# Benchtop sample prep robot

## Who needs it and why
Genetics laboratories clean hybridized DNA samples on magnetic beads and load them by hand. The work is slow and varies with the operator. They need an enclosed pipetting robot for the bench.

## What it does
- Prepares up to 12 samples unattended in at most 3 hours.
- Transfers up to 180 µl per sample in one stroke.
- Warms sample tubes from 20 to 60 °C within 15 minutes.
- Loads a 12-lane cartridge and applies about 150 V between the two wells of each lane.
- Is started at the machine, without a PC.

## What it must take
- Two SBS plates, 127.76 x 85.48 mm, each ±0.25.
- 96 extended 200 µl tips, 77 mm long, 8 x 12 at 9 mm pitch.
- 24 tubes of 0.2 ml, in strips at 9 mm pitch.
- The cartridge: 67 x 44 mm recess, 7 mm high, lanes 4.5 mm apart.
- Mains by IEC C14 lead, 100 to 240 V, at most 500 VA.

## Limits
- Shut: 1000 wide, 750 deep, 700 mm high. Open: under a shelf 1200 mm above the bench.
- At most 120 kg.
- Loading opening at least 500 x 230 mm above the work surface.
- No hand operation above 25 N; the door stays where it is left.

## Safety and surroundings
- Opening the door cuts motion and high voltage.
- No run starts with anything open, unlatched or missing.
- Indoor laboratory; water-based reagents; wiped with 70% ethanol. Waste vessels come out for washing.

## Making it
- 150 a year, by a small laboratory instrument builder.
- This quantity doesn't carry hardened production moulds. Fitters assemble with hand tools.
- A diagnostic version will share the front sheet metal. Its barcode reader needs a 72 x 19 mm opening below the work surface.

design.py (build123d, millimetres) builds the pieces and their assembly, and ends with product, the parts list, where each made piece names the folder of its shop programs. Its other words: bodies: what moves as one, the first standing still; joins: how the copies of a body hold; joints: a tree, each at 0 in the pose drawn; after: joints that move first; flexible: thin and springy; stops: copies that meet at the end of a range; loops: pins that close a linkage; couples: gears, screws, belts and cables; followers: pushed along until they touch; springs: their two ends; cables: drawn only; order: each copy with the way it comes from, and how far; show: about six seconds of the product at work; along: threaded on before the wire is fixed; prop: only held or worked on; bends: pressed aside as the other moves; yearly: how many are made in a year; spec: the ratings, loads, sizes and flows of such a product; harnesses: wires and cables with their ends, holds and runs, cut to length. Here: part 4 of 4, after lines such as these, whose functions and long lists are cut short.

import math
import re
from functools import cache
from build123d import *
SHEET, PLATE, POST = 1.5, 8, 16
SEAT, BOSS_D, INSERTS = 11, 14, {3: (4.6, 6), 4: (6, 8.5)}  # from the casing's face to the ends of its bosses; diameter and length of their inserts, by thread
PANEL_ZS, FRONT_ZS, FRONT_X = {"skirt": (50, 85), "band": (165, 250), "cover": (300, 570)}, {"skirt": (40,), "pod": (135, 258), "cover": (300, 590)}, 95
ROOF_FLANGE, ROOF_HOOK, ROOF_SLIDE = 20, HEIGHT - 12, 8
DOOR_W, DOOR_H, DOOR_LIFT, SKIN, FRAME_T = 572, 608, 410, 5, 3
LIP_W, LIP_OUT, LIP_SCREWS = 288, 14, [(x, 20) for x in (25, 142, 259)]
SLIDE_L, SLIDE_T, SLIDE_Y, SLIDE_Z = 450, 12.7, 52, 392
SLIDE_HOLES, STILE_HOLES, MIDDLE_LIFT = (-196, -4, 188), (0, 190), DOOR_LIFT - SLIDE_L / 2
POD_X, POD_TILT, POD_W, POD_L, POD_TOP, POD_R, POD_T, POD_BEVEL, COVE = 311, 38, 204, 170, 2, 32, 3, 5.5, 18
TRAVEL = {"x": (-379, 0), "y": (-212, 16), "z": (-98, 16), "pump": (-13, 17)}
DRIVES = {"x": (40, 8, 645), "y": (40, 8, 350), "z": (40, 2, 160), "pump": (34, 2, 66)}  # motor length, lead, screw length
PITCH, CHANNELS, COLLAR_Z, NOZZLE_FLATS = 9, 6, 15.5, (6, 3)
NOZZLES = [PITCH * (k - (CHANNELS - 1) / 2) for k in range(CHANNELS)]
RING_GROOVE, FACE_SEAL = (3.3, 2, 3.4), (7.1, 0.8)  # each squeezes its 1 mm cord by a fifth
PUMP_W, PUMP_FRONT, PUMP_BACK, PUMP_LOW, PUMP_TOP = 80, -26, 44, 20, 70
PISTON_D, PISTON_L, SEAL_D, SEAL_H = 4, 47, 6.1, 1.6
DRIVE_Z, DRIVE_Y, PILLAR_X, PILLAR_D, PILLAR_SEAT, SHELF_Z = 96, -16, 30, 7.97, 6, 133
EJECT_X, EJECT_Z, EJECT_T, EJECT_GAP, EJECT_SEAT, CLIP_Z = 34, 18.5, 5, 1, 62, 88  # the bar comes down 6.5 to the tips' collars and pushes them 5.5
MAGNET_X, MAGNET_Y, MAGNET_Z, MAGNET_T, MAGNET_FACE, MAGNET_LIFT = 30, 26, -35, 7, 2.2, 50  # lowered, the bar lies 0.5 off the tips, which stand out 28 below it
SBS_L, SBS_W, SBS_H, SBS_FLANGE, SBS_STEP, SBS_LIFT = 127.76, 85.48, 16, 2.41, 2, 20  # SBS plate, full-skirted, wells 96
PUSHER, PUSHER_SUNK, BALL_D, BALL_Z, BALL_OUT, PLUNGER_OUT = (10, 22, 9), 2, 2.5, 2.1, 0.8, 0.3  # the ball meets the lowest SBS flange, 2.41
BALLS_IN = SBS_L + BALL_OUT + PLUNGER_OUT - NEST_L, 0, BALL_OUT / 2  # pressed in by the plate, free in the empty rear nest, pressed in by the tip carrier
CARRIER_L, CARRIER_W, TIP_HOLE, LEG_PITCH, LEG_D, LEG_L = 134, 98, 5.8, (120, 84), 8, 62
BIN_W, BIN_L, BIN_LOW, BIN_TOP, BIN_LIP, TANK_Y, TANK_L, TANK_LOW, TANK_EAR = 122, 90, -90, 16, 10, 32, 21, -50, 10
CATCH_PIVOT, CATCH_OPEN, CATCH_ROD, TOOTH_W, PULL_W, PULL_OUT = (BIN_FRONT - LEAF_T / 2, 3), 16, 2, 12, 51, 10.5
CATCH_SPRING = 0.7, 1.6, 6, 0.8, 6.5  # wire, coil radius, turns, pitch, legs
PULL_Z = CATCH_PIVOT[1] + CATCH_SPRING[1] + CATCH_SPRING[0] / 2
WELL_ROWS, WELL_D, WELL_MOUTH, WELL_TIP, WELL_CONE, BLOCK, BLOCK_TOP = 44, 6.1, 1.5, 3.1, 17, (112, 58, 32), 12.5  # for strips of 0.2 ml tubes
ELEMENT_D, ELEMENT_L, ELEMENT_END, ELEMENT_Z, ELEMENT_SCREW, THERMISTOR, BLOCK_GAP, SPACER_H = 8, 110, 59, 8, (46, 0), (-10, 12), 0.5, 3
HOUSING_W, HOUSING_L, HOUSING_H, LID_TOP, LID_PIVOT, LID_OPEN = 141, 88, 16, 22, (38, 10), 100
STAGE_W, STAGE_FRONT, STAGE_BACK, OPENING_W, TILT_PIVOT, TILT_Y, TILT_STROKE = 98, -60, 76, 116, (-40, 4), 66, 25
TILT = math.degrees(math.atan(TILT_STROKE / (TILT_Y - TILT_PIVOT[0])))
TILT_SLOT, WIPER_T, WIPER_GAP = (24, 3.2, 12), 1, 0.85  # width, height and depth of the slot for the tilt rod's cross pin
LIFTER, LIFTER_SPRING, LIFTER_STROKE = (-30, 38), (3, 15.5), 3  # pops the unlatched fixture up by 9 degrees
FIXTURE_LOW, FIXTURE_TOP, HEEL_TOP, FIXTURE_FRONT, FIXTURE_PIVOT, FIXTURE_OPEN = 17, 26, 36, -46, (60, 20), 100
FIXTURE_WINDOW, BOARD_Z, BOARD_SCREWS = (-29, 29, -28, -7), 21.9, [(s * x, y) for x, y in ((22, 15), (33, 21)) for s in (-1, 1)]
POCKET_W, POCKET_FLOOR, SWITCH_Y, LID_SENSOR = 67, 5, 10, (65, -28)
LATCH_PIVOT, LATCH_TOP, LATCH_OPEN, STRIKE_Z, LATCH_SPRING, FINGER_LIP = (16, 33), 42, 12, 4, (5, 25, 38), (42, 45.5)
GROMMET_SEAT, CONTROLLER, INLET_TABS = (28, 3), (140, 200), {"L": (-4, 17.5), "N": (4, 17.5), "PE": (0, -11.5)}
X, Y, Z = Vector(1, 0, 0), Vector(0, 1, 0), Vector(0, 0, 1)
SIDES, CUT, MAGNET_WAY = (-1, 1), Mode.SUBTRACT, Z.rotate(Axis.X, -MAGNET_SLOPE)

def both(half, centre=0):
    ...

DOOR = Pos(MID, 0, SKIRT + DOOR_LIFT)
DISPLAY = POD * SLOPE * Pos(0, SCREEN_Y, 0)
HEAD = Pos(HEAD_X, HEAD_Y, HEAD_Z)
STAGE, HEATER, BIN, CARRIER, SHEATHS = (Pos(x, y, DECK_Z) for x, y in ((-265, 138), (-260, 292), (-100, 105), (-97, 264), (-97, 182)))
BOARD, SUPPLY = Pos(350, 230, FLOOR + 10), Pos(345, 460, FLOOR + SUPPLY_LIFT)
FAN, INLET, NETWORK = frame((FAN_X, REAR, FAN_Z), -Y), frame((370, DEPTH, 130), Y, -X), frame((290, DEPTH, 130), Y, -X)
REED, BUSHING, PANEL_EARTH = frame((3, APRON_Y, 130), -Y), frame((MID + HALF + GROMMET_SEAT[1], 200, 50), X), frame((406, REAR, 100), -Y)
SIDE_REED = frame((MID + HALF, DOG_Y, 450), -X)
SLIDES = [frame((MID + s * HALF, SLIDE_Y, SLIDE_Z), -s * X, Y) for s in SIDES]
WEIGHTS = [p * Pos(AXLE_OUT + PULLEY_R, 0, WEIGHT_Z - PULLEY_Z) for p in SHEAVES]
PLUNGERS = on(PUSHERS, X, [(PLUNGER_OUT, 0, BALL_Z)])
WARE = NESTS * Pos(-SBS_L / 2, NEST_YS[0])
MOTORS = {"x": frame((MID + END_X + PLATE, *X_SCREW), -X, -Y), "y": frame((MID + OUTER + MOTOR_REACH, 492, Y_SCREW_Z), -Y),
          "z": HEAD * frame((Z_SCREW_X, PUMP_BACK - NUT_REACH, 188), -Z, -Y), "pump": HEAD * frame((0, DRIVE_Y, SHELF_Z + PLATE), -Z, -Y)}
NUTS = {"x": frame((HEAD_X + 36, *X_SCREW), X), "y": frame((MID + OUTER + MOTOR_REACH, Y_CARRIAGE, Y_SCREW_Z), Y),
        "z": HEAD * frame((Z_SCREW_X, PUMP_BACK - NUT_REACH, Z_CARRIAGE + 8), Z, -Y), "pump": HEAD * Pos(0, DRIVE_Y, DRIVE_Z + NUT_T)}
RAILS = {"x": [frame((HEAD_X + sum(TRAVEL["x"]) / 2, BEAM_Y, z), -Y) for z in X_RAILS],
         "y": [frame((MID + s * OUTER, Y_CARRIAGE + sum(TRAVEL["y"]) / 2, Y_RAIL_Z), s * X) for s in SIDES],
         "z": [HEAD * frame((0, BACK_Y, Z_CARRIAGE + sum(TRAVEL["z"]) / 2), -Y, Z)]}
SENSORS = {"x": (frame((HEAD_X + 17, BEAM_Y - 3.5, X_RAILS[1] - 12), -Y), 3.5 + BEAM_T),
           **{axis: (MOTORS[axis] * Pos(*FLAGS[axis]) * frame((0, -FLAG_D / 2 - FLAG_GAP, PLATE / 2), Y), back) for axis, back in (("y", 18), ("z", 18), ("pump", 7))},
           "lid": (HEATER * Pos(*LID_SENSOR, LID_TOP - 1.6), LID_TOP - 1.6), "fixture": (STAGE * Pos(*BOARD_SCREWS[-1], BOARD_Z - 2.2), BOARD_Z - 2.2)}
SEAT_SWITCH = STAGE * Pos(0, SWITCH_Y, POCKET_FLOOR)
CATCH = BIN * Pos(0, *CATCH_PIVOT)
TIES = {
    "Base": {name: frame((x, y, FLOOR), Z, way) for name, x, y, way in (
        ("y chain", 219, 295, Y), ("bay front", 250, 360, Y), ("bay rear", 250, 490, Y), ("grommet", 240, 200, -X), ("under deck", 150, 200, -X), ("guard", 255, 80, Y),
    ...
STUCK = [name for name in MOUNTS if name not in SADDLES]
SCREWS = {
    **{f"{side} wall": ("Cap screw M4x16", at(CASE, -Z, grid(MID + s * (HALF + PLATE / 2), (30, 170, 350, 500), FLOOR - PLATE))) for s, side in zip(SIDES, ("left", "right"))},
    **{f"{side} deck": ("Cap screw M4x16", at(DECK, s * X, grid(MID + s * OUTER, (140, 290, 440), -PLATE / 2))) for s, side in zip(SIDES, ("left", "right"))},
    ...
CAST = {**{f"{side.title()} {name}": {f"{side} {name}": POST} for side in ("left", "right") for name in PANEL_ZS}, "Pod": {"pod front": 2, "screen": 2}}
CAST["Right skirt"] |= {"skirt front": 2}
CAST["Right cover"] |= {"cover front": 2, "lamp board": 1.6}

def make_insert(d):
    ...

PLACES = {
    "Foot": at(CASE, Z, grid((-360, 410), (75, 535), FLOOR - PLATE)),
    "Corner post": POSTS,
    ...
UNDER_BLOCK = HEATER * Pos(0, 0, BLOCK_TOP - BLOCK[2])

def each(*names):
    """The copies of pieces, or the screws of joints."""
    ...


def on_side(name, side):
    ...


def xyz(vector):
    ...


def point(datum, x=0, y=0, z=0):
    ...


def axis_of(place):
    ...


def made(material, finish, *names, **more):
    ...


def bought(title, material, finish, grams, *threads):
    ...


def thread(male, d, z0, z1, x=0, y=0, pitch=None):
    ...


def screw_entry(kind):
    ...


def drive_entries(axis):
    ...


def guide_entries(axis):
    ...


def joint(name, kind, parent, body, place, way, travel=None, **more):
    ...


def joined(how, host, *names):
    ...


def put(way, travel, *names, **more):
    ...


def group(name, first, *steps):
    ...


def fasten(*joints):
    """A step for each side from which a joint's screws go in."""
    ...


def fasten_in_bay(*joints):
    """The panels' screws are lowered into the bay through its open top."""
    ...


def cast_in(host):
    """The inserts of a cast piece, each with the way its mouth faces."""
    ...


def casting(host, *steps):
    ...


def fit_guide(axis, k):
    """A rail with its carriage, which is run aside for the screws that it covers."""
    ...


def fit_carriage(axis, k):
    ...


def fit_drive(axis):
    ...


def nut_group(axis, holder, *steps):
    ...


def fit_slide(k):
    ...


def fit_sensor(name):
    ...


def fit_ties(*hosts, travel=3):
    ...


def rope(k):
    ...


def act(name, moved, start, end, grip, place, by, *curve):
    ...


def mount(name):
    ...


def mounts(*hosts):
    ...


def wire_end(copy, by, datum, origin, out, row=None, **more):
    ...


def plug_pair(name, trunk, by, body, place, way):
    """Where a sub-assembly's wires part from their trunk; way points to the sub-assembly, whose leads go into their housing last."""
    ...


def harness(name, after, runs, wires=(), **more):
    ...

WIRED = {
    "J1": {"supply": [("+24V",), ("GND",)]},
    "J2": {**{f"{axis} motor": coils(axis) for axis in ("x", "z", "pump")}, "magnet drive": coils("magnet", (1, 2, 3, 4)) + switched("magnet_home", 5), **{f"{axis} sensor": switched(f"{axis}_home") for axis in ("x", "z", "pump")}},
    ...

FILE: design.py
ENDS = {
    **{socket: {"board": "Controller board-1", "ref": socket} for socket in WIRED},
    "J4": {"board": "Controller board-1", "ref": "J4", "fitted_in_place": True},  # its housing goes on after the wires have passed the grommet
    "lamps": {"board": "Lamp board-1", "ref": "J1"},
    "electrodes": {"board": "Electrode board-1", "ref": "J1", "fitted_in_place": True},
    **{f"{axis} motor": wire_end(f"{axis.title()} motor-1", "JST PH 6", place, (0, -21.15, 5.4 - DRIVES[axis][0]), -Y) for axis, place in MOTORS.items()},
    **{f"{name} sensor": wire_end(f"Sensor-{k}", "lead", place, (0, 0, -25), -Z) for k, (name, (place, _)) in enumerate(SENSORS.items(), 1)},
    "door sensor": wire_end("Door sensor-1", "lead", REED, (0, 0, -25), -Z),
    "guard sensor": wire_end("Door sensor-2", "lead", SIDE_REED, (0, 0, -25), -Z),
    "cartridge switch": wire_end("Cartridge switch-1", "lead", SEAT_SWITCH, (0, 0, -20), -Z),
    "magnet drive": wire_end("Magnet actuator-1", "JST PH 6", HEAD, (0, MAGNET_Y - 6, PUMP_TOP + MAGNET_LIFT + 45), Z),
    "tilt drive": wire_end("Tilt actuator-1", "JST PH 6", STAGE, (0, TILT_Y + 6, -PLATE - WIPER_GAP - TILT_STROKE - 45), -Z),
    **plug_pair("heater", "Deck", "Micro-Fit 2x3", "frame", point(HEATER, 85, -47, -68), Y),
    **plug_pair("stage", "Deck", "Micro-Fit 2x2", "frame", [-195, 170, 105], -X),
    **plug_pair("apron", "Deck", "Micro-Fit 2x1", "frame", point(REED, 0, 0, -90), Y),
    **plug_pair("pump", "Gantry", "Micro-Fit 2x1", "lift", point(HEAD, 45, 5, 190), -Z),
    "element": wire_end("Heating element-1", "lead", UNDER_BLOCK, (ELEMENT_END, 0, ELEMENT_Z), X, pitch=2),
    "cut-out": wire_end("Thermal cut-out-1", "spade 6.3", UNDER_BLOCK, (0, -12, -20), -Z, Y, pitch=10),
    "thermistor": wire_end("Thermistor-1", "lead", UNDER_BLOCK, (*THERMISTOR, -8), -Z),
    "fan": wire_end("Fan-1", "lead", FAN, (-20, -40, 12), -Y),
    "screen": wire_end("Touchscreen-1", "JST PH 5", DISPLAY, (30, -45, -34), -Z),
    "screen port": wire_end("Touchscreen-1", "RJ45", DISPLAY, (-34, -45, -34), -Z),
    "rear port": wire_end("Network socket-1", "RJ45", NETWORK, (0, 0, -32), -Z),
    "inlet": wire_end("Mains inlet-1", "spade 4.8", INLET, (0, 3, -32), -Z, pins={net: point(INLET, *tab, -32) for net, tab in INLET_TABS.items()}),
    **{name: wire_end(copy, "ring M4", place, (0, 0, 0), -Y, Z) for name, copy, place in zip(("earth stud", "bond stud"), each("earth"), SCREWS["earth"][1])},
    "panel stud": wire_end(*each("panel earth"), "ring M4", PANEL_EARTH, (0, 0, 0.5), -Y, Z),
    "supply in": wire_end("Power supply-1", "ferrule", SUPPLY, (19, -72, 16), -Y, pitch=9.5),
    "supply out": wire_end("Power supply-1", "ferrule", SUPPLY, (-14.25, -72, 16), -Y, pitch=9.5),
}
ALUMINIUM, SHEET_ALUMINIUM, STAINLESS, ACETAL = "aluminium 6061-T6", "aluminium 5052-H32", "stainless steel 304", "acetal (POM)"
URETHANE = "cast polyurethane"  # a flame-retardant grade, V0
POLYCARBONATE = "polycarbonate"  # sheet, hard-coated on both faces against 70% ethanol
WHITE, GREY, GREEN = "#e9e9e4 paint", "#8b8e96 paint", "#6f8a1e"
BALL_SLIDE = "three-rail ball-bearing slide 35 x 450, travel 450, 25 kg"
MAGNET_DRIVE, TILT_DRIVE = (f"captive linear stepper actuator 28 mm, self-locking, stroke {stroke}, 60 N, 0.6 A, with a switch that closes when it is retracted" for stroke in (MAGNET_LIFT, TILT_STROKE))
BALL_PLUNGER = "ball plunger M4 x 9, slot, stainless, 4 to 9 N"
COOLING_FAN = "axial fan 80 x 80 x 25, 24 V 2.4 W, 64 m3/h"
CARRIED = {"x": ("bridge", "head"), "y": ("frame", "bridge"), "z": ("head", "lift"), "pump": ("lift", "pistons")}
EJECT_STROKE = TRAVEL["pump"][0] + EJECT_GAP

product = {
    "name": "Automated hybridization sample prep station",
    "yearly": 150,
    "pieces": {
        **made(ALUMINIUM, "aluminium", "Base", "Corner post", "Apron post", "Liner post", "Deck pillar", "Deck", "Pulley block", "Beam", "Left end plate", "Right end plate", "Cross bar",
               "Tow plate", "Nut block", "Motor bracket", "Screw steady", "Head plate", "Lift plate", "Seal plate", "Motor shelf", "Magnet bar", "Nest rail", "Pusher block", "Tip carrier",
               "Carrier leg", "Carrier stop", "Stage frame", "Latch block", "Drive plate"),
        **made(ALUMINIUM, "aluminium", "Ejector bar", threads=[thread(False, 3, EJECT_Z, EJECT_Z - EJECT_T, x) for x in both(EJECT_X)]),
        **made(ALUMINIUM, "aluminium", "Heater housing", threads=[thread(False, 5, 0, HOUSING_H, *LID_SENSOR, 0.5)]),
        **made(ALUMINIUM, "black anodised", "Cartridge stage", threads=[thread(False, 5, 0, PLATE, *BOARD_SCREWS[-1], 0.5), thread(False, 5, 0, POCKET_FLOOR, 0, SWITCH_Y, 0.5)]),
        **made(ALUMINIUM, "black anodised", "Heater block"),
        **made(ALUMINIUM, WHITE, "Left wall", "Right wall"),
        **made("steel DC01", WHITE, "Back liner", "Apron", "Top cover", "Rear panel"),
        **made(URETHANE, WHITE, "Left cover", "Left skirt", "Right cover", "Right skirt"),
        **made(URETHANE, GREY, "Left band", "Right band"),
        **made(SHEET_ALUMINIUM, "#c3c9d1 paint", "Door frame", "Door stile"),
        **made(SHEET_ALUMINIUM, f"{GREEN} anodised", "Door lip", "Head cover"),
        **made(SHEET_ALUMINIUM, "aluminium", "Chain tray", "Chain arm", "Sheath seat", "Pod bracket", "Bay partition", "Supply bracket"),
        **made(STAINLESS, "stainless steel", "Waste bin", "Bin end", "Bin latch", "Liquid tank", "Tank side", "Heater lid", "Fixture cover", "Release latch", "Finger bar", "Weight rod",
               "Ejector spring", "Latch spring", "Hinge rod", "Lifter spring", "Tank bail", "Drip pan", "Pan end"),
        **made("stainless steel 303", "stainless steel", "Guide rod", "Pivot collar", "Piston", "Hinge leaf", "Lifter pin"),
        **made("stainless steel 303", "stainless steel", "Nozzle", threads=[thread(True, 5, PUMP_LOW + SEAL_H, PUMP_LOW + 12)]),
        **made("stainless steel 303", "stainless steel", "Guide pillar", threads=[thread(True, 5, -PILLAR_SEAT - 1.6, -PILLAR_SEAT - 9)]),
        **made("stainless steel 303", "stainless steel", "Ejector rod", threads=[thread(True, 3, -1.6, -EJECT_T)]),
        **made("stainless spring steel 301", "stainless steel", "Lid clip", flexible=True),
        **made("titanium grade 2", "nickel", "Electrode"),
        **made("mild steel S235", "zinc steel", "Counterweight"),
        **made(ACETAL, "white plastic", "Bin handle", "Fixture body", "Pulley"),
        **made(ACETAL, "black plastic", "Cylinder block", threads=[*(thread(False, 5, PUMP_LOW + FACE_SEAL[1], PUMP_LOW + 14, x) for x in NOZZLES),
               *(thread(False, 5, PUMP_TOP - PILLAR_SEAT, PUMP_TOP - PILLAR_SEAT - 11, x, DRIVE_Y) for x in both(PILLAR_X))]),
        **made("PA12", f"{GREEN} paint", "Bezel"),
        **made("ABS", WHITE, "Pod face", "White panel"),
        **made(URETHANE, GREY, "Pod"),
        **made("ABS", GREY, "Grey panel"),
        **made("foam", "black foam", "Cartridge pad"),
        **made("rubber EPDM", "black rubber", "Door bumper", "Rod wiper"),
        **made("felt", "grey felt", "Door brake"),
        **made(POLYCARBONATE, "clear", "Door pane"),
        **made(POLYCARBONATE, "#dcdde2 plastic", "Badge"),
        **made(POLYCARBONATE, "black plastic", "Apron window", "Wall blind", folder="apron_window"),
        **made("FR4", "green plastic", "Controller board", "Lamp board", "Electrode board"),
        **made(SHEET_ALUMINIUM, "aluminium", "Front upright"),
        **made("stainless spring steel 301", "stainless steel", "Catch spring"),
        **{kind: screw_entry(kind) for kind, _ in SCREWS.values()},
        **{name: entry for axis in DRIVES for name, entry in drive_entries(axis).items()},
        **{name: entry for axis in RAILS for name, entry in guide_entries(axis).items()},
        **{name: {"bought": title, "finish": "stainless steel"} for name, title in {
            "Pulley axle": "ISO2338 5x40", "Key pin": "ISO2338 3x20", "Tilt pin": "ISO2338 4x40", "Hinge pin": "ISO2338 3x24", "Strike pin": "ISO2338 3x12", "Cross pin": "ISO2338 3x20", "Strip peg": "ISO2338 2.5x16",
            **dict.fromkeys(("Ejector clip", "Lifter clip"), "DIN6799 3.2"),
            **{f"{axis.title()} washer": "ISO7089 M3" for axis in RAILS}, "Anchor washer": "ISO7089 M4", "Sensor nut": "ISO4035 M5x0.5", "Door sensor nut": "ISO4035 M8x1", "Socket nut": "ISO4032 M3",
            "Fan nut": "ISO10511 M4", "Earth nut": "ISO4032 M4", "Rope nut": "ISO4032 M4", "Latch nut": "ISO4032 M2", "Leaf nut": "ISO4032 M2"}.items()},
        **{name: {"bought": title} for name, title in {
            "Piston seal": "ORING 3.8x1.3", "Nozzle seal": "ORING 5x1", "Tip O-ring": "ORING 3.1x1", "Bead magnet": "MAGNET 5x5", "Door magnet": "MAGNET 10x5", "Home flag": "ISO2338 5x24",
            "Stile nut": "CLINCH M4", "Partition nut": "CLINCH M4", "Tray nut": "CLINCH M3", "Arm nut": "CLINCH M3"}.items()},
        **{f"Insert M{d}": bought(f"knurled brass insert for casting in, blind, M{d}, {across} x {length}", "brass", "brass", round(make_insert(d).volume * 0.0085, 1), thread(False, d, 0, 1 - length))
           for d, (across, length) in INSERTS.items()},
        "Foot": bought("rubber foot with stud 40 x 20, M8 x 23, 75 kg", "rubber", "black rubber", 48, thread(True, 8, 0, 23)),
        "Slide outer": bought(BALL_SLIDE, "zinc steel", "zinc steel", 166),
        "Slide middle": bought(BALL_SLIDE, "zinc steel", "zinc steel", 158),
        "Slide inner": bought(BALL_SLIDE, "zinc steel", "zinc steel", 126),
        "Rope stud": bought("swaged stud terminal M4 for 1.5 mm wire rope", STAINLESS, "stainless steel", 3, thread(True, 4, -10, 7)),
        "Screw bush": bought("sintered bronze bush 5 x 8 x 12", "sintered bronze", "bronze", 2.5),
        "Bush": bought("sintered bronze bush 8 x 12 x 20", "sintered bronze", "bronze", 8),
        "Block spacer": bought("nylon spacer sleeve 7 x 3.2 x 3", "PA6", "white plastic", 0.1),
        "Chain end": bought("moving end bracket for drag chain 10 x 15", "PA6", "black plastic", 3),
        "X chain": bought("drag chain 10 x 15 inside, R 28, split back, travel 400", "PA6", "black plastic", 68),
        "Y chain": bought("drag chain 10 x 15 inside, R 28, split back, travel 240", "PA6", "black plastic", 50),
        "Magnet actuator": bought(MAGNET_DRIVE, "laminated steel", "black paint", 180),
        "Magnet actuator rod": bought(MAGNET_DRIVE, STAINLESS, "stainless steel", 45, thread(False, 3, 0, 8)),
        "Tilt actuator": bought(TILT_DRIVE, "laminated steel", "black paint", 150),
        "Tilt actuator rod": bought(TILT_DRIVE, STAINLESS, "stainless steel", 22),
        **dict.fromkeys(("Spring plunger", "Carrier plunger"), bought(BALL_PLUNGER, STAINLESS, "stainless steel", 0.67, thread(True, 4, -9, 0))),
        "Plunger ball": bought(BALL_PLUNGER, "hardened stainless steel", "stainless steel", 0.06),
        "Reagent plate": {**bought("SBS plate, 96 wells of 0.2 ml, full skirt", "PP", "clear", 22), "prop": True},
        "Heating element": bought("cartridge heater 8 x 110, 24 V 50 W", STAINLESS, "stainless steel", 24),
        "Thermal cut-out": bought("thermal cut-out, flanged bimetal thermostat, opens at 80 C, 10 A", "phenolic", "black plastic", 6),
        "Thermistor": bought("NTC thermistor temperature sensor 10 k, M4 stud, with leads", "brass", "nickel", 3, thread(True, 4, 0, -5)),
        "Sensor": bought("inductive sensor M5 x 25, flush, 1.5 mm, two-wire 24 V, with leads", STAINLESS, "stainless steel", 5, thread(True, 5, 0, 25, pitch=0.5)),
        "Cartridge switch": bought("plunger switch M5 x 20, 0.5 N, 24 V 20 mA, with leads", STAINLESS, "stainless steel", 4, thread(True, 5, 0, -20, pitch=0.5)),
        "Door sensor": bought("reed sensor M8 x 25, normally open, 100 V 0.5 A, with leads", STAINLESS, "stainless steel", 8, thread(True, 8, 0, -25, pitch=1)),
        "Touchscreen": bought("touchscreen display computer 7 inch, 24 V 10 W, serial and Ethernet", "glass", "#cfd6f5 plastic", 520),
        "Power supply": bought("enclosed power supply, 100 to 240 V in, 24 V 150 W out, with terminal cover", "aluminium", "aluminium", 480, *[thread(False, 3, 0, 3, x, y) for x in both(38.5) for y in both(58.5)]),
        "Mains inlet": bought("IEC appliance inlet with switch and fuse, C14, 10 A, screwed, fuse 5 x 20 T4A", "PA6", "black plastic", 60),
        "Network socket": bought("RJ45 panel coupler, Cat6", "PA6", "black plastic", 15),
        "Fan": bought(COOLING_FAN, "PBT-GF30", "black plastic", 44),
        "Fan rotor": bought(COOLING_FAN, "PBT-GF30", "dark grey plastic", 30),
        "Board standoff": bought("brass standoff M3 x 10 with stud", "brass", "nickel", 2, thread(True, 3, 0, -6), thread(False, 3, 10, 4)),
        "Earth lock washer": bought("serrated lock washer DIN 6798 M4", STAINLESS, "stainless steel", 0.2),
        "Grommet": {**bought("rubber grommet for a 20 mm hole, 20 x 15, 3 mm panel", "rubber", "black rubber", 2), "flexible": True},
        "Tie mount": bought("self-adhesive cable tie mount, 13 square", "PA6", "white plastic", 0.4),
        "Tie saddle": bought("screw-on cable tie mount, 10 x 14, for M3", "PA6", "white plastic", 0.5),
    },
    "bodies": {
        "frame": ["Base-1"],
        **{f"slide middle {k}": [f"Slide middle-{k}"] for k in (1, 2)},
        "door": each("Door frame", "White panel", "Grey panel", "Door pane", "Door lip", "Door magnet", "Door stile", "Stile nut", "Anchor washer", "Slide inner", "lip", "stile", "door rope", "door dog"),
        **{f"weight {k}": [f"Counterweight-{k}", f"Rope stud-{k}", f"Rope nut-{k}"] for k in (1, 2)},
        **{f"pulley {k}": [f"Pulley-{k}"] for k in (1, 2)},
        "bridge": each("Beam", "Left end plate", "Right end plate", "Cross bar", "Y carriage", "X rail", "X motor", "Y lead nut", "Nut block-2", "Screw bush-1", "Chain tray", "X chain", "Sensor-1", "Sensor nut-1",
                       "left beam", "right beam", "left bar", "right bar", "y carriage 1", "y carriage 2", "x rail 1", "x rail 2", "x stop", "x motor", "y nut", "y block", "tray", "x chain",
                       "Y washer", "Tray nut", "Tow plate", "tow", "Home flag-1", "Chain end-2", "y chain end", *mounts("Tow plate", "Right end plate", "Beam", "Chain tray")),
        "head": each("Head plate", "Head cover", "X carriage", "X washer", "Z rail", "Z motor", "X lead nut", "Nut block-1", "Motor bracket-2", "Chain arm", "Sensor-3", "Sensor nut-3",
                     "x carriage 1", "x carriage 2", "z rail 1", "z stop", "z motor", "z bracket", "x nut", "x block", "chain arm", "hood", "Chain end-1", "Arm nut", "x chain end", *mounts("Head plate")),
        "lift": each("Lift plate", "Z carriage", "Z washer", "Z lead nut", "Nut block-3", "Cylinder block", "Seal plate", "Motor shelf", "Guide pillar", "Nozzle", "Piston seal", "Nozzle seal", "Tip O-ring", "Pump motor",
                     "Magnet actuator", "Ejector spring", "Home flag-2", "Sensor-4", "Sensor nut-4", "z carriage 1", "z nut", "z block", "pump", "seal plate", "shelf", "pump stop", "pump motor", "magnet drive", *mounts("Lift plate")),
        "pistons": each("Drive plate", "Piston", "Pump lead nut", "Bush", "Home flag-3", "pump nut", "piston"),
        **{f"{axis} screw": each(f"{axis.title()} lead screw") for axis in DRIVES},
        "ejector": each("Ejector bar", "Ejector rod", "Ejector clip"),
        "magnet rod": each("Magnet actuator rod", "magnet bar"),
        "magnets": each("Magnet bar", "Guide rod", "Bead magnet"),
        "plate": each("Reagent plate"),
        **{f"ball {k}": [copy] for k, copy in enumerate(each("Plunger ball"), 1)},
        "carrier": each("Tip carrier", "Carrier leg", "leg"),
        "bin": each("Waste bin", "Bin end", "Bin handle", "Hinge leaf", "Hinge rod", "Leaf nut", "Catch spring", "handle", "hinge leaf"),
        "bin latch": each("Bin latch"),
        "tank": each("Liquid tank", "Tank side", "Tank bail"),
        "lid": each("Heater lid"),
        "tilt rod": each("Tilt actuator rod", "Cross pin"),
        "stage": each("Cartridge stage", "Hinge pin", "Strike pin", "Cartridge switch", "Sensor-6", "Sensor nut-6", "Sensor nut-7", "Lifter spring"),
        "lifter": each("Lifter pin", "Lifter clip"),
        "fixture": each("Fixture body", "Fixture cover", "Electrode board", "Electrode", "Cartridge pad", "Latch spring", "electrode board", "fixture cover", "latch"),
        "latch": each("Release latch", "Finger bar", "Latch block", "Latch nut", "spring seat", "finger bar"),
        "fan rotor": each("Fan rotor"),
    },
    "joins": [
        *joined("weld", "Door frame-1", "Door stile"),  # spot welds
        *joined("weld", "Waste bin-1", "Bin end"), *joined("weld", "Liquid tank-1", "Tank side"), *joined("weld", "Tank side-1", "Tank bail"), *joined("weld", "Drip pan-1", "Pan end"),  # TIG, tight all round
        *joined("glue", "Door frame-1", "White panel", "Grey panel", "Door pane", "Door magnet-1"), *joined("glue", "Door stile-2", "Door magnet-2"),  # elastic acrylic tape
        *joined("glue", "Pod-1", "Pod face", "Bezel"), *joined("glue", "Right cover-1", "Badge"), *joined("glue", "Apron-1", "Apron window"), *joined("glue", "Magnet bar-1", "Bead magnet"),
        *joined("glue", "Left wall-1", "Door brake-1", "Wall blind"), *joined("glue", "Right wall-1", "Door brake-2"), *joined("snap", "Right wall-1", "Grommet"),
        *[[copy, *each(host), "overmould"] for host in CAST for copy in cast_in(host)],
        *joined("press", "Deck-1", "Key pin"), *joined("press", "Stage frame-1", "Tilt pin"),
        *joined("press", "Cartridge stage-1", "Hinge pin", "Strike pin"), *[[f"Pulley axle-{k}", f"Pulley block-{k}", "press"] for k in (1, 2)],
        *joined("press", "Left end plate-1", "Screw bush-1"), *joined("press", "Screw steady-1", "Screw bush-2"), *joined("press", "Drive plate-1", "Bush", "Home flag-3"),
        *joined("press", "Right end plate-1", "Home flag-1"), *joined("press", "Lift plate-1", "Home flag-2"), *joined("press", "Magnet bar-1", "Guide rod"), *joined("press", "Heater block-1", "Strip peg"),
        *joined("press", "Tilt actuator rod-1", "Cross pin"), *joined("press", "Chain arm-1", "Arm nut"), *joined("press", "Bay partition-1", "Partition nut"),
        *[[nut, f"Door stile-{k}", "press"] for k, s in enumerate(SIDES, 1) for nut in on_side("Stile nut", s)], *joined("press", "Chain tray-1", "Tray nut"),
        *[[*pair, "glue"] for pair in zip(each("Door bumper"), each("door stop"))],
        *joined("solder", "Electrode board-1", "Electrode"), *joined("glue", "Electrode board-1", "Cartridge pad"),
        *[[mount(name), *each(host), "glue"] for host in TIES for name in TIES[host] if name in STUCK],
    ],
    "joints": [
        joint("door", "slide", "frame", "door", point(DOOR, 0, SLIDE_Y, 170), Z, (-DOOR_LIFT, 0), holds_by=["Door brake-1", "Door stile-1"]),
        *[joint(f"slide middle {k}", "slide", "frame", f"slide middle {k}", point(p), Z, (-MIDDLE_LIFT, 0)) for k, p in enumerate(SLIDES, 1)],  # they float between their own stops
        *[joint(f"weight {k}", "slide", "frame", f"weight {k}", point(p), Z, (0, DOOR_LIFT)) for k, p in enumerate(WEIGHTS, 1)],
        *[joint(f"pulley {k}", "hinge", "frame", f"pulley {k}", point(p), axis_of(p)) for k, p in enumerate(PLACES["Pulley"], 1)],
        # The controller makes a full stroke down only while the magnet actuator's switch is closed, and leaves the park position only while the tilt actuator's is
        *[joint(axis, "slide", *CARRIED[axis], point(NUTS[axis]), axis_of(NUTS[axis]), TRAVEL[axis], **({"after": {"magnet rod": MAGNET_LIFT}} if axis == "z" else {})) for axis in ("y", "x", "z", "pump")],
        *[joint(f"{axis} screw", "hinge", CARRIED[axis][0], f"{axis} screw", point(MOTORS[axis]), axis_of(MOTORS[axis]), [end * 360 / DRIVES[axis][1] for end in TRAVEL[axis]],
                **({"after": {"magnet rod": MAGNET_LIFT}} if axis == "z" else {})) for axis in DRIVES],
        joint("ejector", "slide", "lift", "ejector", point(HEAD, 0, 0, PUMP_TOP), Z, (EJECT_STROKE, 0)),
        joint("magnet rod", "slide", "lift", "magnet rod", point(HEAD, 0, MAGNET_Y, PUMP_TOP), Z, (0, MAGNET_LIFT), holds_by=each("Magnet actuator", "Magnet actuator rod")),
        joint("magnets", "slide", "lift", "magnets", point(PLACES["Guide rod"][0], MAGNET_X, 0, 80), MAGNET_WAY, (0, MAGNET_LIFT / MAGNET_WAY.Z)),
        joint("plate", "slide", "frame", "plate", point(WARE), Z, (0, SBS_LIFT), loose=True),
        *[joint(f"ball {k}", "slide", "frame", f"ball {k}", point(p), X, (pressed - BALL_OUT, pressed)) for k, (p, pressed) in enumerate(zip(PLUNGERS, BALLS_IN), 1)],
        joint("carrier", "slide", "frame", "carrier", point(CARRIER), Z, (0, LEG_L + 10), comes_out=True),
        joint("bin", "slide", "frame", "bin", point(BIN), Z, (0, 15 - BIN_LOW), comes_out=True),
        joint("bin latch", "hinge", "bin", "bin latch", point(CATCH), X, (0, CATCH_OPEN)),
        joint("tank", "slide", "bin", "tank", point(BIN, 0, TANK_Y), Z, (0, 20 - TANK_LOW), comes_out=True, after={"bin latch": CATCH_OPEN}, holds_by="hand"),
        joint("lid", "hinge", "frame", "lid", point(HEATER, 0, *LID_PIVOT), -X, (0, LID_OPEN), holds_by=each("Lid clip", "Heater lid")),
        joint("tilt rod", "slide", "frame", "tilt rod", point(STAGE, 0, TILT_Y, -PLATE), Z, (0, TILT_STROKE), holds_by=each("Tilt actuator", "Tilt actuator rod")),
        joint("stage", "hinge", "frame", "stage", point(STAGE, 0, *TILT_PIVOT), X, (0, TILT)),
        joint("lifter", "slide", "stage", "lifter", point(STAGE, *LIFTER), Z, (0, LIFTER_STROKE)),
        joint("fixture", "hinge", "stage", "fixture", point(STAGE, 0, *FIXTURE_PIVOT), -X, (0, FIXTURE_OPEN), after={"latch": LATCH_OPEN}),
        joint("latch", "hinge", "fixture", "latch", point(STAGE, 0, *LATCH_PIVOT), X, (0, LATCH_OPEN)),
        joint("fan", "hinge", "frame", "fan rotor", point(FAN), axis_of(FAN)),
    ],
    "stops": [
        *[{"joint": axis, "at": end, "between": [f"{axis.title()} carriage-{1 + (axis == 'y')}", copy]} for axis in RAILS for end, copy in zip(TRAVEL[axis], each(f"{axis} stop"))],
        *[{"joint": name, "at": end, "between": pair} for name, end, *pair in (
            ("door", -DOOR_LIFT, "Slide inner-1", "Slide outer-1"), ("door", 0, each("door dog")[0], "Door bumper-1"),
            ("pump", TRAVEL["pump"][1], *each("Drive plate", "pump stop")), ("ejector", 0, "Ejector bar-1", "Nozzle-1"),
            ("plate", 0, "Reagent plate-1", "Deck-1"), ("carrier", 0, "Tip carrier-1", "Deck-1"), ("bin", 0, "Bin end-1", "Deck-1"), ("tank", 0, "Liquid tank-1", "Waste bin-1"),
            ("lid", 0, "Heater lid-1", "Heater housing-1"), ("lid", LID_OPEN, "Heater lid-1", "Heater housing-1"), ("stage", 0, "Cartridge stage-1", "Deck-1"),
            ("bin latch", 0, "Bin latch-1", "Bin end-1"), ("bin latch", CATCH_OPEN, "Bin latch-1", "Apron-1"), ("lifter", LIFTER_STROKE, "Lifter clip-1", "Cartridge stage-1"),
            ("fixture", 0, "Fixture body-1", "Cartridge stage-1"), ("fixture", FIXTURE_OPEN, "Fixture body-1", "Cartridge stage-1"),
            ("latch", 0, "Release latch-1", "Fixture body-1"), ("latch", LATCH_OPEN, "Release latch-1", "Fixture cover-1"))],
    ],
    "loops": [{"between": pair, "type": "slot", "at": place, "axis": xyz(way), "along": xyz(Y)} for pair, place, way in (
        (["stage", "tilt rod"], point(STAGE, 0, TILT_Y, TILT_PIVOT[1]), X), (["magnets", "magnet rod"], point(HEAD, 0, MAGNET_Y, MAGNET_Z - 1), X))],
    "couples": [
        *[{"follows": axis, "drive": f"{axis} screw", "ratio": lead / 360, "starts": lead // 2, "between": each(f"{axis.title()} lead nut", f"{axis.title()} lead screw")} for axis, (_, lead, _) in DRIVES.items()],
        *[{"follows": f"weight {k}", "drive": "door", "ratio": -1, "cable": True} for k in (1, 2)],
    ],
    "followers": [
        {"joint": "ejector", "between": ["Ejector rod-1", "Drive plate-1"], "toward": 1},
        {"joint": "lifter", "between": ["Lifter pin-1", "Fixture body-1"], "toward": 1},
        {"joint": "ball 1", "between": ["Plunger ball-1", "Reagent plate-1"], "toward": 1},
        {"joint": "ball 3", "between": ["Plunger ball-3", "Tip carrier-1"], "toward": 1},
        *[{"joint": f"slide middle {k}", "between": [f"Slide middle-{k}", f"Slide inner-{k}"], "toward": -1} for k in (1, 2)],
    ],
    "bends": [["Lid clip-1", "Heater lid-1"]],
    "springs": [
        *[{"copy": f"Ejector spring-{k}", "from": ["lift", point(HEAD, x, 0, EJECT_SEAT)], "to": ["ejector", point(HEAD, x, 0, CLIP_Z)]} for k, x in enumerate(both(EJECT_X), 1)],
        {"copy": "Latch spring-1", "from": ["fixture", point(STAGE, 0, *LATCH_SPRING[:2])], "to": ["latch", point(STAGE, 0, *LATCH_SPRING[::2])]},
        {"copy": "Lifter spring-1", "from": ["stage", point(STAGE, *LIFTER, LIFTER_SPRING[0])], "to": ["lifter", point(STAGE, *LIFTER, LIFTER_SPRING[1])]},
        {"copy": "Catch spring-1", **{end: [body, point(CATCH, -s * CATCH_SPRING[2] * CATCH_SPRING[3] / 2, s * CATCH_SPRING[4], CATCH_SPRING[1])] for end, body, s in (("from", "bin", 1), ("to", "bin latch", -1))}},
    ],
    "cables": [rope(0), rope(1)],
    "harnesses": [
        harness("Gantry", "Controller board-1", [
            ["J2", 115, "y chain tie"], {"via": ["y chain tie", 305, "tow tie"], "chain": True}, ["tow tie", 110, [224, 366, 112], "plate low tie", 180, "x motor tie"], ["x motor tie", 80, "x motor"],
            ["x motor tie", 165, [228, 436, 415], [200, 424, 443], "beam end tie", 65, "x sensor tie"], ["x sensor tie", 57, "x sensor"], ["x sensor tie", 130, [156, 417, 532], "tray tie", 152, "x chain tie"],
            {"via": ["x chain tie", 418, "arm tie"], "chain": True}, {"via": ["arm tie", 138, [164, 414, 620], [166, 388, 616], "head tie"], "cover": "braid"},
            ["head tie", 115, "z drive tie"], ["z drive tie", 60, "z motor"], ["z drive tie", 85, "z sensor"],
            ["head tie", 55, "loop tie"], {"via": ["loop tie", 160, [133, 350, 440], "mast tie"], "cover": "braid"}, ["mast tie", 85, "pump motor"], ["mast tie", 55, "magnet drive"], ["mast tie", 55, "pump socket"]]),
        harness("Pump", "Controller board-1", [["pump plug", 55, "pump sensor"]]),
        harness("Deck", "Controller board-1", [
            ["J4", 75, "grommet tie"], ["J5", 85, "grommet tie"], ["grommet tie", 100, point(BUSHING, 0, 0, -4), "under deck tie", 185, "door tie"], ["door tie", 135, "apron socket"],
            ["door tie", 77, "deck middle tie", 72, "deck fork tie"], ["deck fork tie", 95, "heater socket"], ["deck fork tie", 90, "stage socket"], ["deck fork tie", 72, "stage tie"], ["stage tie", 125, "tilt drive"],
            ["stage tie", 165, point(STAGE, 30, 46, -30), point(STAGE, 0, 43, -20), point(STAGE, 0, 43, 4), "electrodes"]],
            wires=[["+24V_HEAT", "J4.1", "heater socket.1", "AWG20 PTFE red", 2.1], ["HEAT", "J4.2", "heater socket.2", "AWG20 PTFE white", 2.1]]),
        harness("Heater", "Controller board-1", [["heater plug", 35, "fork"], ["fork", 75, "element"], ["fork", 100, "cut-out"], ["fork", 120, "thermistor"], ["fork", 75, "lid sensor"]],
                wires=[["+24V_HEAT", "heater plug.1", "cut-out.1", "AWG20 PTFE red", 2.1], ["CUT_OUT", "cut-out.2", "element.1", "AWG20 PTFE white", 2.1], ["HEAT", "element.2", "heater plug.2", "AWG20 PTFE white", 2.1]]),
        harness("Stage", "Controller board-1", [["stage plug", 60, "fixture sensor"], ["stage plug", 90, "cartridge switch"]]),
        harness("Apron", "@apron", [["apron plug", 90, "door sensor"]]),
        harness("Bay", "Controller board-1", [["J3", 90, "bay front tie", 135, "bay rear tie", 115, "wall low tie", 155, "y drive tie"], ["y drive tie", 80, "y motor"], ["y drive tie", 90, "y sensor"]]),

        harness("Fan", "@rear", [["J8", 310, "fan low tie", 205, "fan high tie", 80, "fan"]]),
        # The earth screws and the earth nut are tightened only when their ring terminals lie under them
        harness("Mains", "@rear", [{"via": ["inlet", 155, "mains rear tie"], "cover": "sleeve"}, ["earth stud", 75, "mains rear tie"], ["bond stud", 60, "mains rear tie"], ["panel stud", 160, "mains rear tie"],
                                   {"via": ["mains rear tie", 65, "mains front tie", 65, "supply in"], "cover": "sleeve"}],
                wires=[["L", "inlet.L", "supply in.3", "0.75 mm2 brown", 2], ["N", "inlet.N", "supply in.2", "0.75 mm2 blue", 2],
                       *[["PE", a, b, "0.75 mm2 green-yellow"] for a, b in (("inlet.PE", "earth stud.1"), ("bond stud.1", "panel stud.1"), ("bond stud.1", "supply in.1"))]]),
        harness("Supply", "Controller board-1", [["supply out", 95, "J1"]], wires=[["+24V", "supply out.1", "J1.1", "AWG18 red", 6], ["GND", "supply out.2", "J1.2", "AWG18 black", 6]]),
        harness("Guard", "@pod", [["J10", 90, "guard tie", 130, [245, 30, 40], "guard low tie", 122, "guard middle tie", 132, "guard high tie", 130, "guard sensor"]]),
        harness("Screen", "@pod", [{"via": ["J6", 95, "screen tie", 195, "screen"], "cover": "twisted"}]),
        harness("Network", "@pod", [["screen port", 230, "network front tie", 260, "network rear tie", 165, "rear port"]], cables=[{"kind": "Cat6 patch cable", "d": 4, "from": "screen port", "to": "rear port", "amps": 0.1}]),
        harness("Lamps", "@pod", [{"via": ["J7", 130, "post low tie", 210, "post high tie", 175, "lamps"], "cover": "twisted"}]),
    ],
    "order": [
        {"put": ["Base-1"]}, put(-Z, 30, "Foot"), group("pan", "Drip pan", put(-X, 10, "Pan end-1"), put(X, 10, "Pan end-2")), put(Z, 30, "@pan"),
        put(Z, 20, "Right wall", "Deck pillar"), *fasten("right wall", "pillar foot"), put(X, 15, "Grommet"), put(-X, 30, "Door sensor-2"), put(X, 25, "Door sensor nut-2"),
        group("heater", "Heater block", put(X, 110, "Heating element"), put(-Z, 15, "Thermal cut-out", "Thermistor"), *fasten("element", "cut-out"), put(Z, 10, "Block spacer", "Strip peg"),
              put(Z, 20, "Heater housing"), *fasten("block"), *fit_sensor("lid"), put(Z, 25, "Heater lid"), *fasten("lid"), put(-Y, 10, "Lid clip"), *fasten("clip")),
        group("electrodes", "Electrode board", put(Z, 20, "Electrode"), put(-Z, 10, "Cartridge pad")),
        group("latch", "Release latch", put(-Z, 15, "Latch block"), put(Z, 10, "Finger bar"), *fasten("spring seat", "finger bar"), put(-Z, 50, "Latch nut")),
        group("fixture", "Fixture body", put(-Z, 20, "@electrodes"), put(Z, 20, "Fixture cover", "Latch spring"), *fasten("electrode board", "fixture cover"), put(Z, 55, "@latch"), *fasten("latch")),
        group("stage", "Cartridge stage", *fit_sensor("fixture"), put(-Z, 15, "Cartridge switch"), put(-Z, 20, "Sensor nut-7"), *[put(s * X, 15, f"Strike pin-{k}") for k, s in enumerate(SIDES, 1)],
              put(Z, 15, "Lifter spring"), put(Z, 25, "Lifter pin"), put(-X, 8, "Lifter clip"), put(Z, 30, "Stage frame"), put(Z, 15, "Pivot collar"), {"put": ["@fixture"], "path": [[0, 6, 0], [0, 0, 45]]},
              *[put(s * X, 50, f"Tilt pin-{k}", f"Hinge pin-{k}") for k, s in enumerate(SIDES, 1)]),
        group("deck", "Deck", put(Z, 15, "Pusher block", "Nest rail", "Sheath seat"), *fasten("pusher", "nest", "sheath"), put(X, 12, "Spring plunger", "Carrier plunger", "Plunger ball"), put(Z, 20, "Key pin", "Carrier stop"),
              put(-Z, 5, "Rod wiper"), put(-Z, 20, "Tilt actuator", "Tilt actuator rod"), *fasten("carrier stop", "tilt drive"), put(X, 20, "Cross pin"),
              {"put": ["@stage"], "path": [[0, -12, 0], [0, 0, 35]]}, put(Z, 50, "@heater"), *fasten("heater", "frame"), *fit_ties("Deck")),
        put(Z, 90, "@deck"), *fasten("right deck", "pillar top"),
        *fit_slide(2), *fit_guide("y", 2), *fasten("y stop"), *[nut_group(axis, f"Nut block-{k}") for k, axis in enumerate(RAILS, 1)],
        group("right end", "Right end plate", put(X, 10, "@y nut"), put(Y, 15, "Home flag-1"), put(-Z, 10, "Tow plate"), put(-Z, 10, "Chain end-2"), *fasten("y block", "tow", "y chain end"), *fit_ties("Tow plate")),
        put(X, 20, "@right end"), *fit_carriage("y", 2),
        group("tray", "Chain tray", put(-Z, 5, "Tray nut"), *fit_ties("Chain tray")),
        group("beam", "Beam", *fit_guide("x", 1), *fit_guide("x", 2), *fasten("x stop"), *fit_sensor("x"), put(Z, 10, "@tray"), *fasten("tray")),
        put(-X, 30, "@beam"), put(-X, 30, "Cross bar"), *fasten("right beam", "right bar"),
        put(-X, 60, "Left wall"), *fasten("left wall", "left deck"), put(-X, 5, "Wall blind"), *fit_slide(1), *fit_guide("y", 1),
        put(-X, 20, "Left end plate"), put(-X, 15, "Screw bush-1"), *fasten("y carriage 1", "left beam", "left bar"),
        group("y bracket", "Motor bracket-1", *fit_sensor("y")), put(X, 50, "@y bracket"), put(X, 20, "Screw steady"), put(-Y, 15, "Screw bush-2"), *fasten("y bracket", "steady"), *fit_drive("y"),
        group("z bracket", "Motor bracket-2", *fit_sensor("z")),
        group("arm", "Chain arm", put(Z, 5, "Arm nut"), put(-Z, 5, "Chain end-1"), *fasten("x chain end")),
        group("head", "Head plate", put(Y, 10, "@x nut"), put(-Y, 10, "@z bracket"), put(Y, 10, "@arm"), *fasten("x block", "z bracket", "chain arm"), *fit_guide("z", 1), *fasten("z stop"), *fit_ties("Head plate")),
        put(-Y, 70, "@head"), *fit_carriage("x", 1), *fit_carriage("x", 2), *fit_drive("x"),
        {"put": ["X chain-1"], "path": [[-25, 0, 0], [0, 0, 20]]}, {"put": each("x chain"), "path": [[0, 0, 25], [0, -60, 0]]},
        nut_group("pump", "Drive plate", put(Z, 20, "Bush", "Home flag-3")),
        group("pump drive", "Motor shelf", *fit_sensor("pump"), *fasten("pump stop"), *fit_drive("pump")[:2]),
        group("magnets", "Magnet bar", put(-Z, 10, "Bead magnet"), put(MAGNET_WAY, 10, "Guide rod")),
        group("lift", "Lift plate", put(Z, 15, "Home flag-2")),
        group("pump", "Cylinder block", put(-Z, 10, "Nozzle seal"), put(-Z, 10, "Nozzle"), put(Z, 20, "Piston seal", "Guide pillar"), put(Z, 70, "Seal plate"), *fasten("seal plate"),
              put(-Z, 15, "Ejector bar"), put(-Z, 10, "Tip O-ring"), put(Z, 70, "Ejector rod"), put(Z, 30, "Ejector spring"), put(-X, 8, "Ejector clip"), put(Z, 30, "Piston"), put(Z, 100, "@pump nut"), *fasten("piston"),
              put(Z, 60, "@pump drive"), *fasten("shelf"), put(Y, 10, "@lift"), put(-Y, 10, "@z nut"), *fasten("pump", "z block"), put(-MAGNET_WAY, 110, "@magnets")),
        put(-Y, 70, "@pump"), *[{"put": each(name), "path": [[0, -16, 0], [70, 0, 0]]} for name in ("Z washer", "z carriage 1")], *fit_drive("z"),
        put(Z, 110, "Magnet actuator", "Magnet actuator rod"), *fasten("magnet drive"), put(-Z, 16, "magnet bar"), *fit_ties("Lift plate"),
        put(-Y, 30, "Apron post"), put(Z, 480, "Liner post"), *fasten("apron post", "liner post"), put(Z, 20, "Corner post-3", "Corner post-4"), *fasten("right post"), fasten("roof hook")[1],
        put(X, 20, "Front upright"), put(-X, 20, "Pod bracket"), *fasten("upright", "pod bracket"),
        {"put": ["Y chain-1"], "path": [[0, 25, 0], [40, 0, 0]]}, *fasten("y chain"), *fit_ties("Base", "Right wall", "Corner post-3", "Right end plate", "Beam"), *fit_ties("Front upright", travel=30),
        group("supply", "Supply bracket", put(Z, 10, "Power supply"), *fasten("supply")), put(Z, 20, "@supply"), put(Z, 15, "Board standoff", "Earth lock washer-1", "Earth lock washer-2"),
        put(Z, 20, "Controller board"), *fasten("supply bracket", "controller", "earth"),
        group("partition", "Bay partition", put(-Y, 5, "Partition nut")), put(Z, 520, "@partition"), *fasten("partition"),
        put(Z, 480, "Back liner"), *fasten("liner"), put(-Y, 140, "Head cover"), *fasten("hood"),
        group("rear", "Rear panel", put(-Y, 10, "Fan", "Fan rotor"), put(Y, 40, "Mains inlet", "Network socket"), *fasten("fan", "inlet", "network", "panel earth"),
              put(-Y, 10, "Earth lock washer-3"), put(-Y, 40, "Fan nut", "Socket nut", "Earth nut"), *fit_ties("Rear panel")),
        put(Y, 50, "@rear"), *fasten("rear", "partition rear"),
        group("apron", "Apron", put(Y, 10, "Apron window"), put(-Y, 30, "Door sensor-1"), put(Y, 30, "Door sensor nut-1")), put(-Y, 40, "@apron"), *fasten("apron"),
        put(Z, 10, "Weight rod"), put(Z, 570, "Counterweight"), *[step for k in (1, 2) for step in (group(f"stud {k}", f"Rope stud-{k}", put(-Z, 15, f"Rope nut-{k}")), put(Z, 15, f"@stud {k}"))],
        *[step for k in (1, 2) for step in (group(f"sheave {k}", f"Pulley block-{k}", put(Z, 35, f"Pulley-{k}"), put(Y, 45, f"Pulley axle-{k}")), put(Z, 60, f"@sheave {k}"))], *fasten("sheave", "rope keeper"),
        *[group(f"stile {k}", f"Door stile-{k}", put(-s * X, 5, *on_side("Stile nut", s))) for k, s in enumerate(SIDES, 1)],
        group("door", "Door frame", put(Y, 10, "@stile 1"), put(Y, 10, "@stile 2"), put(Y, 10, "Door magnet-1"), put(-X, 10, "Door magnet-2"), put(-Y, 10, "White panel", "Grey panel", "Door pane"), put(-Z, 35, "Door lip"),
              *[put(s * X, 5, *on_side("Anchor washer", s)) for s in SIDES], *fasten("lip", "door rope", "door dog")),
        {"put": ["@door"], "path": [[0, -13, 0], [0, 0, 620]]}, *fasten("stile"), *[{"put": [f"Door brake-{k}"], "path": [[0, 0, 30], [20 * s, 0, 0]]} for k, s in enumerate(SIDES, 1)],
        casting("Right skirt"), put(-Y, 40, "@right skirt"), *fasten_in_bay("right skirt", "skirt front"),
        casting("Pod", put(axis_of(DISPLAY), 10, "Pod face"), put(axis_of(DISPLAY), 10, "Bezel"), put(Y, 120, "Touchscreen"), *fasten("screen")), put(-Y, 50, "@pod"), *fasten_in_bay("pod front"),
        casting("Right band"), put(X, 30, "@right band"), *fasten_in_bay("right band"),
        casting("Right cover", put(-Y, 10, "Badge"), put(Y, 20, "Lamp board"), *fasten("lamp board")), {"put": ["@right cover"], "path": [[0, 0, 4], [30, -30, 0]]}, *fasten_in_bay("right cover", "cover front"),
        *[casting(f"Left {name}") for name in PANEL_ZS],
        group("left side", "Corner post-1", fasten("roof hook")[0], *[put(-X, 70, f"@left {name}") for name in PANEL_ZS], put(X, 10, "Corner post-2"), *fasten(*[f"left {name}" for name in PANEL_ZS])),
        put(-X, 70, "@left side"), *fasten("left post", "rear left"),
        {"put": ["Top cover-1"], "path": [[0, ROOF_SLIDE, 0], [0, 0, 430]]}, *fasten("roof"),
        group("carrier", "Tip carrier", put(-Z, 10, "Carrier leg"), *fasten("leg")), put(Z, 70, "@carrier"),
        group("tank", "Liquid tank", put(-Y, 10, "Tank side-1"), put(Y, 10, "Tank side-2"), put(-Y, 10, "Tank bail")),
        group("catch", "Bin latch", put(-Z, 10, "Catch spring"), put(X, 100, "Hinge rod"), *[put(s * X, 10, f"Hinge leaf-{k}") for k, s in enumerate(SIDES, 1)]),
        group("bin", "Waste bin", put(-Y, 10, "Bin end-1"), put(Y, 10, "Bin end-2"), put(-X, 10, "Bin handle-1"), put(X, 10, "Bin handle-2"), *fasten("handle"),
              put(Z, 75, "@tank"), put(-Y, 15, "@catch"), *fasten("hinge leaf"), {"put": each("Leaf nut"), "path": [[0, 4, 0], [0, 0, -20]]}),
        put(Z, 110, "@bin"), put(Z, SBS_LIFT, "Reagent plate"),
    ],
    "show": [
        {"light": True, "seconds": 0.2},
        *[{"move": move, "seconds": seconds} for move, seconds in (({"latch": LATCH_OPEN}, 0.1), ({"fixture": 70, "lid": LID_OPEN}, 0.6), ({"fixture": 0, "lid": 0}, 0.5), ({"latch": 0}, 0.1),
                                                                   ({"door": -DOOR_LIFT}, 0.8), ({"magnet rod": MAGNET_LIFT}, 0.2))],
        *[{"move": {f"{axis} screw": travel * 360 / DRIVES[axis][1] for axis, travel in move.items()}, "seconds": seconds} for move, seconds in (
            ({"x": -65, "y": -160.5}, 0.6), ({"z": -35}, 0.3), ({"pump": 16}, 0.2), ({"z": 16}, 0.3), ({"x": -377, "y": -30}, 1), ({"z": -36}, 0.3))],
        {"move": {"magnet rod": 0}, "seconds": 0.2}, {"move": {"pump screw": 0}, "seconds": 0.2},
        {"move": {"door": 0}, "seconds": 1},
    ],
    "spec": {
        "size": [890, 670, None], "volts": 230, "watts": 150, "hot": {"Heating element-1": 65},  # the block's highest setting; the sheath runs a little hotter
        "mates": [["Deck-1", "SBS nest"], ["Nozzle-1", "tip cone 200"], ["Nozzle-1", "pitch 9"], ["Tip carrier-1", "tip hole 200"], ["Tip carrier-1", "pitch 9"], ["Heater block-1", "tube 0.2 hole"], ["Heater block-1", "pitch 9"]],
        "wetted": each("Electrode", "Liquid tank", "Tank side", "Waste bin", "Bin end"), "meets": ["water", "ethanol"], "range_c": [18, 65],
        "work": [{"drive": f"{axis} screw", "by": "motor", "out": axis, "travel": TRAVEL[axis][1] - TRAVEL[axis][0], "newtons": newtons, "rated": torque}
                 for axis, newtons, torque in (("x", 30, 250), ("y", 40, 250), ("z", 120, 250), ("pump", 100, 200))],  # torques at the drivers' 1 A
        "acts": [
            act("sash", "door", -DOOR_LIFT, 0, "Door lip-1", point(DOOR, LIP_W / 2, -LIP_OUT / 2, -FRAME_T), [["Door brake-1", "Door stile-1"], ["Door brake-2", "Door stile-2"], *each("Counterweight")], (-DOOR_LIFT, 15), (-400, 11), (0, 14)),
            act("lift the waste bin with two hands, by both handles", "bin", 0, 15 - BIN_LOW, "Bin handle-1", point(BIN, -BIN_W / 2 - 6, 0, 7), [], (0, 7.3), (15 - BIN_LOW, 7.3)),
            act("release the liquid tank", "bin latch", 0, CATCH_OPEN, "Bin latch-1", point(BIN, 0, CATCH_PIVOT[0] - PULL_OUT + 2, PULL_Z + 1), each("Catch spring"), (0, 1.5), (CATCH_OPEN, 2.5)),
            act("lift the liquid tank", "tank", 0, 20 - TANK_LOW, "Tank bail-1", point(BIN, 0, 6.5 - BIN_L / 2, BIN_TOP - 5), [], (0, 1.9), (20 - TANK_LOW, 1.9)),
            act("plate in nest", "plate", SBS_LIFT, 0, "Reagent plate-1", point(WARE, 0, SBS_STEP - SBS_W / 2, SBS_H - 6), ["Spring plunger-1", ["Plunger ball-1", "Reagent plate-1"], ["Reagent plate-1", "Nest rail-1"]],
                (SBS_LIFT, -0.2), (3.1, -0.2), (3.07, 8.2), (2.6, 5.4), (BALL_Z, 2.6), (0, 2.6)),
            act("lift the tip carrier", "carrier", 0, LEG_L + 10, "Tip carrier-1", point(CARRIER, 0, 0, PLATE / 2), ["Carrier plunger-1", ["Plunger ball-3", "Tip carrier-1"]], (0, 5), (2, 5), (3, 2.5), (LEG_L + 10, 2.5)),
            act("open the heater lid", "lid", 0, LID_OPEN, "Heater lid-1", point(HEATER, 56, -HOUSING_L / 2 - 6, LID_TOP - 1), [["Lid clip-1", "Heater lid-1"]], (0, 0.5), (0.4, 3), (4, 0.4), (LID_OPEN, -0.1)),
            {"act": "tube from hole", "mate": "tube 0.2", "at": point(HEATER, PITCH / 2, -WELL_ROWS / 2, BLOCK_TOP), "by": [], "curve": [[0, 1], [1, 0.1], [14, 0.1]], "source": "worked"},
            act("release the fixture", "latch", 0, LATCH_OPEN, "Finger bar-1", point(STAGE, 0, *FINGER_LIP), ["Latch spring-1"], (0, 2.1), (LATCH_OPEN, 3.3)),
            act("raise the fixture", "fixture", 0, FIXTURE_OPEN, "Fixture cover-1", point(STAGE, 0, FIXTURE_FRONT - 1, FIXTURE_TOP - 4), ["Lifter spring-1"], (0, -1), (9, -0.2), (10, 1.3), (FIXTURE_OPEN, -0.4)),
            {"act": "touch the screen", "grip": "Touchscreen-1", "at": point(DISPLAY, 0, 0, -2 * POD_T), "by": ["touch film"], "curve": [[0, 0], [0.1, 1]], "source": "worked"},
        ],
    },
}
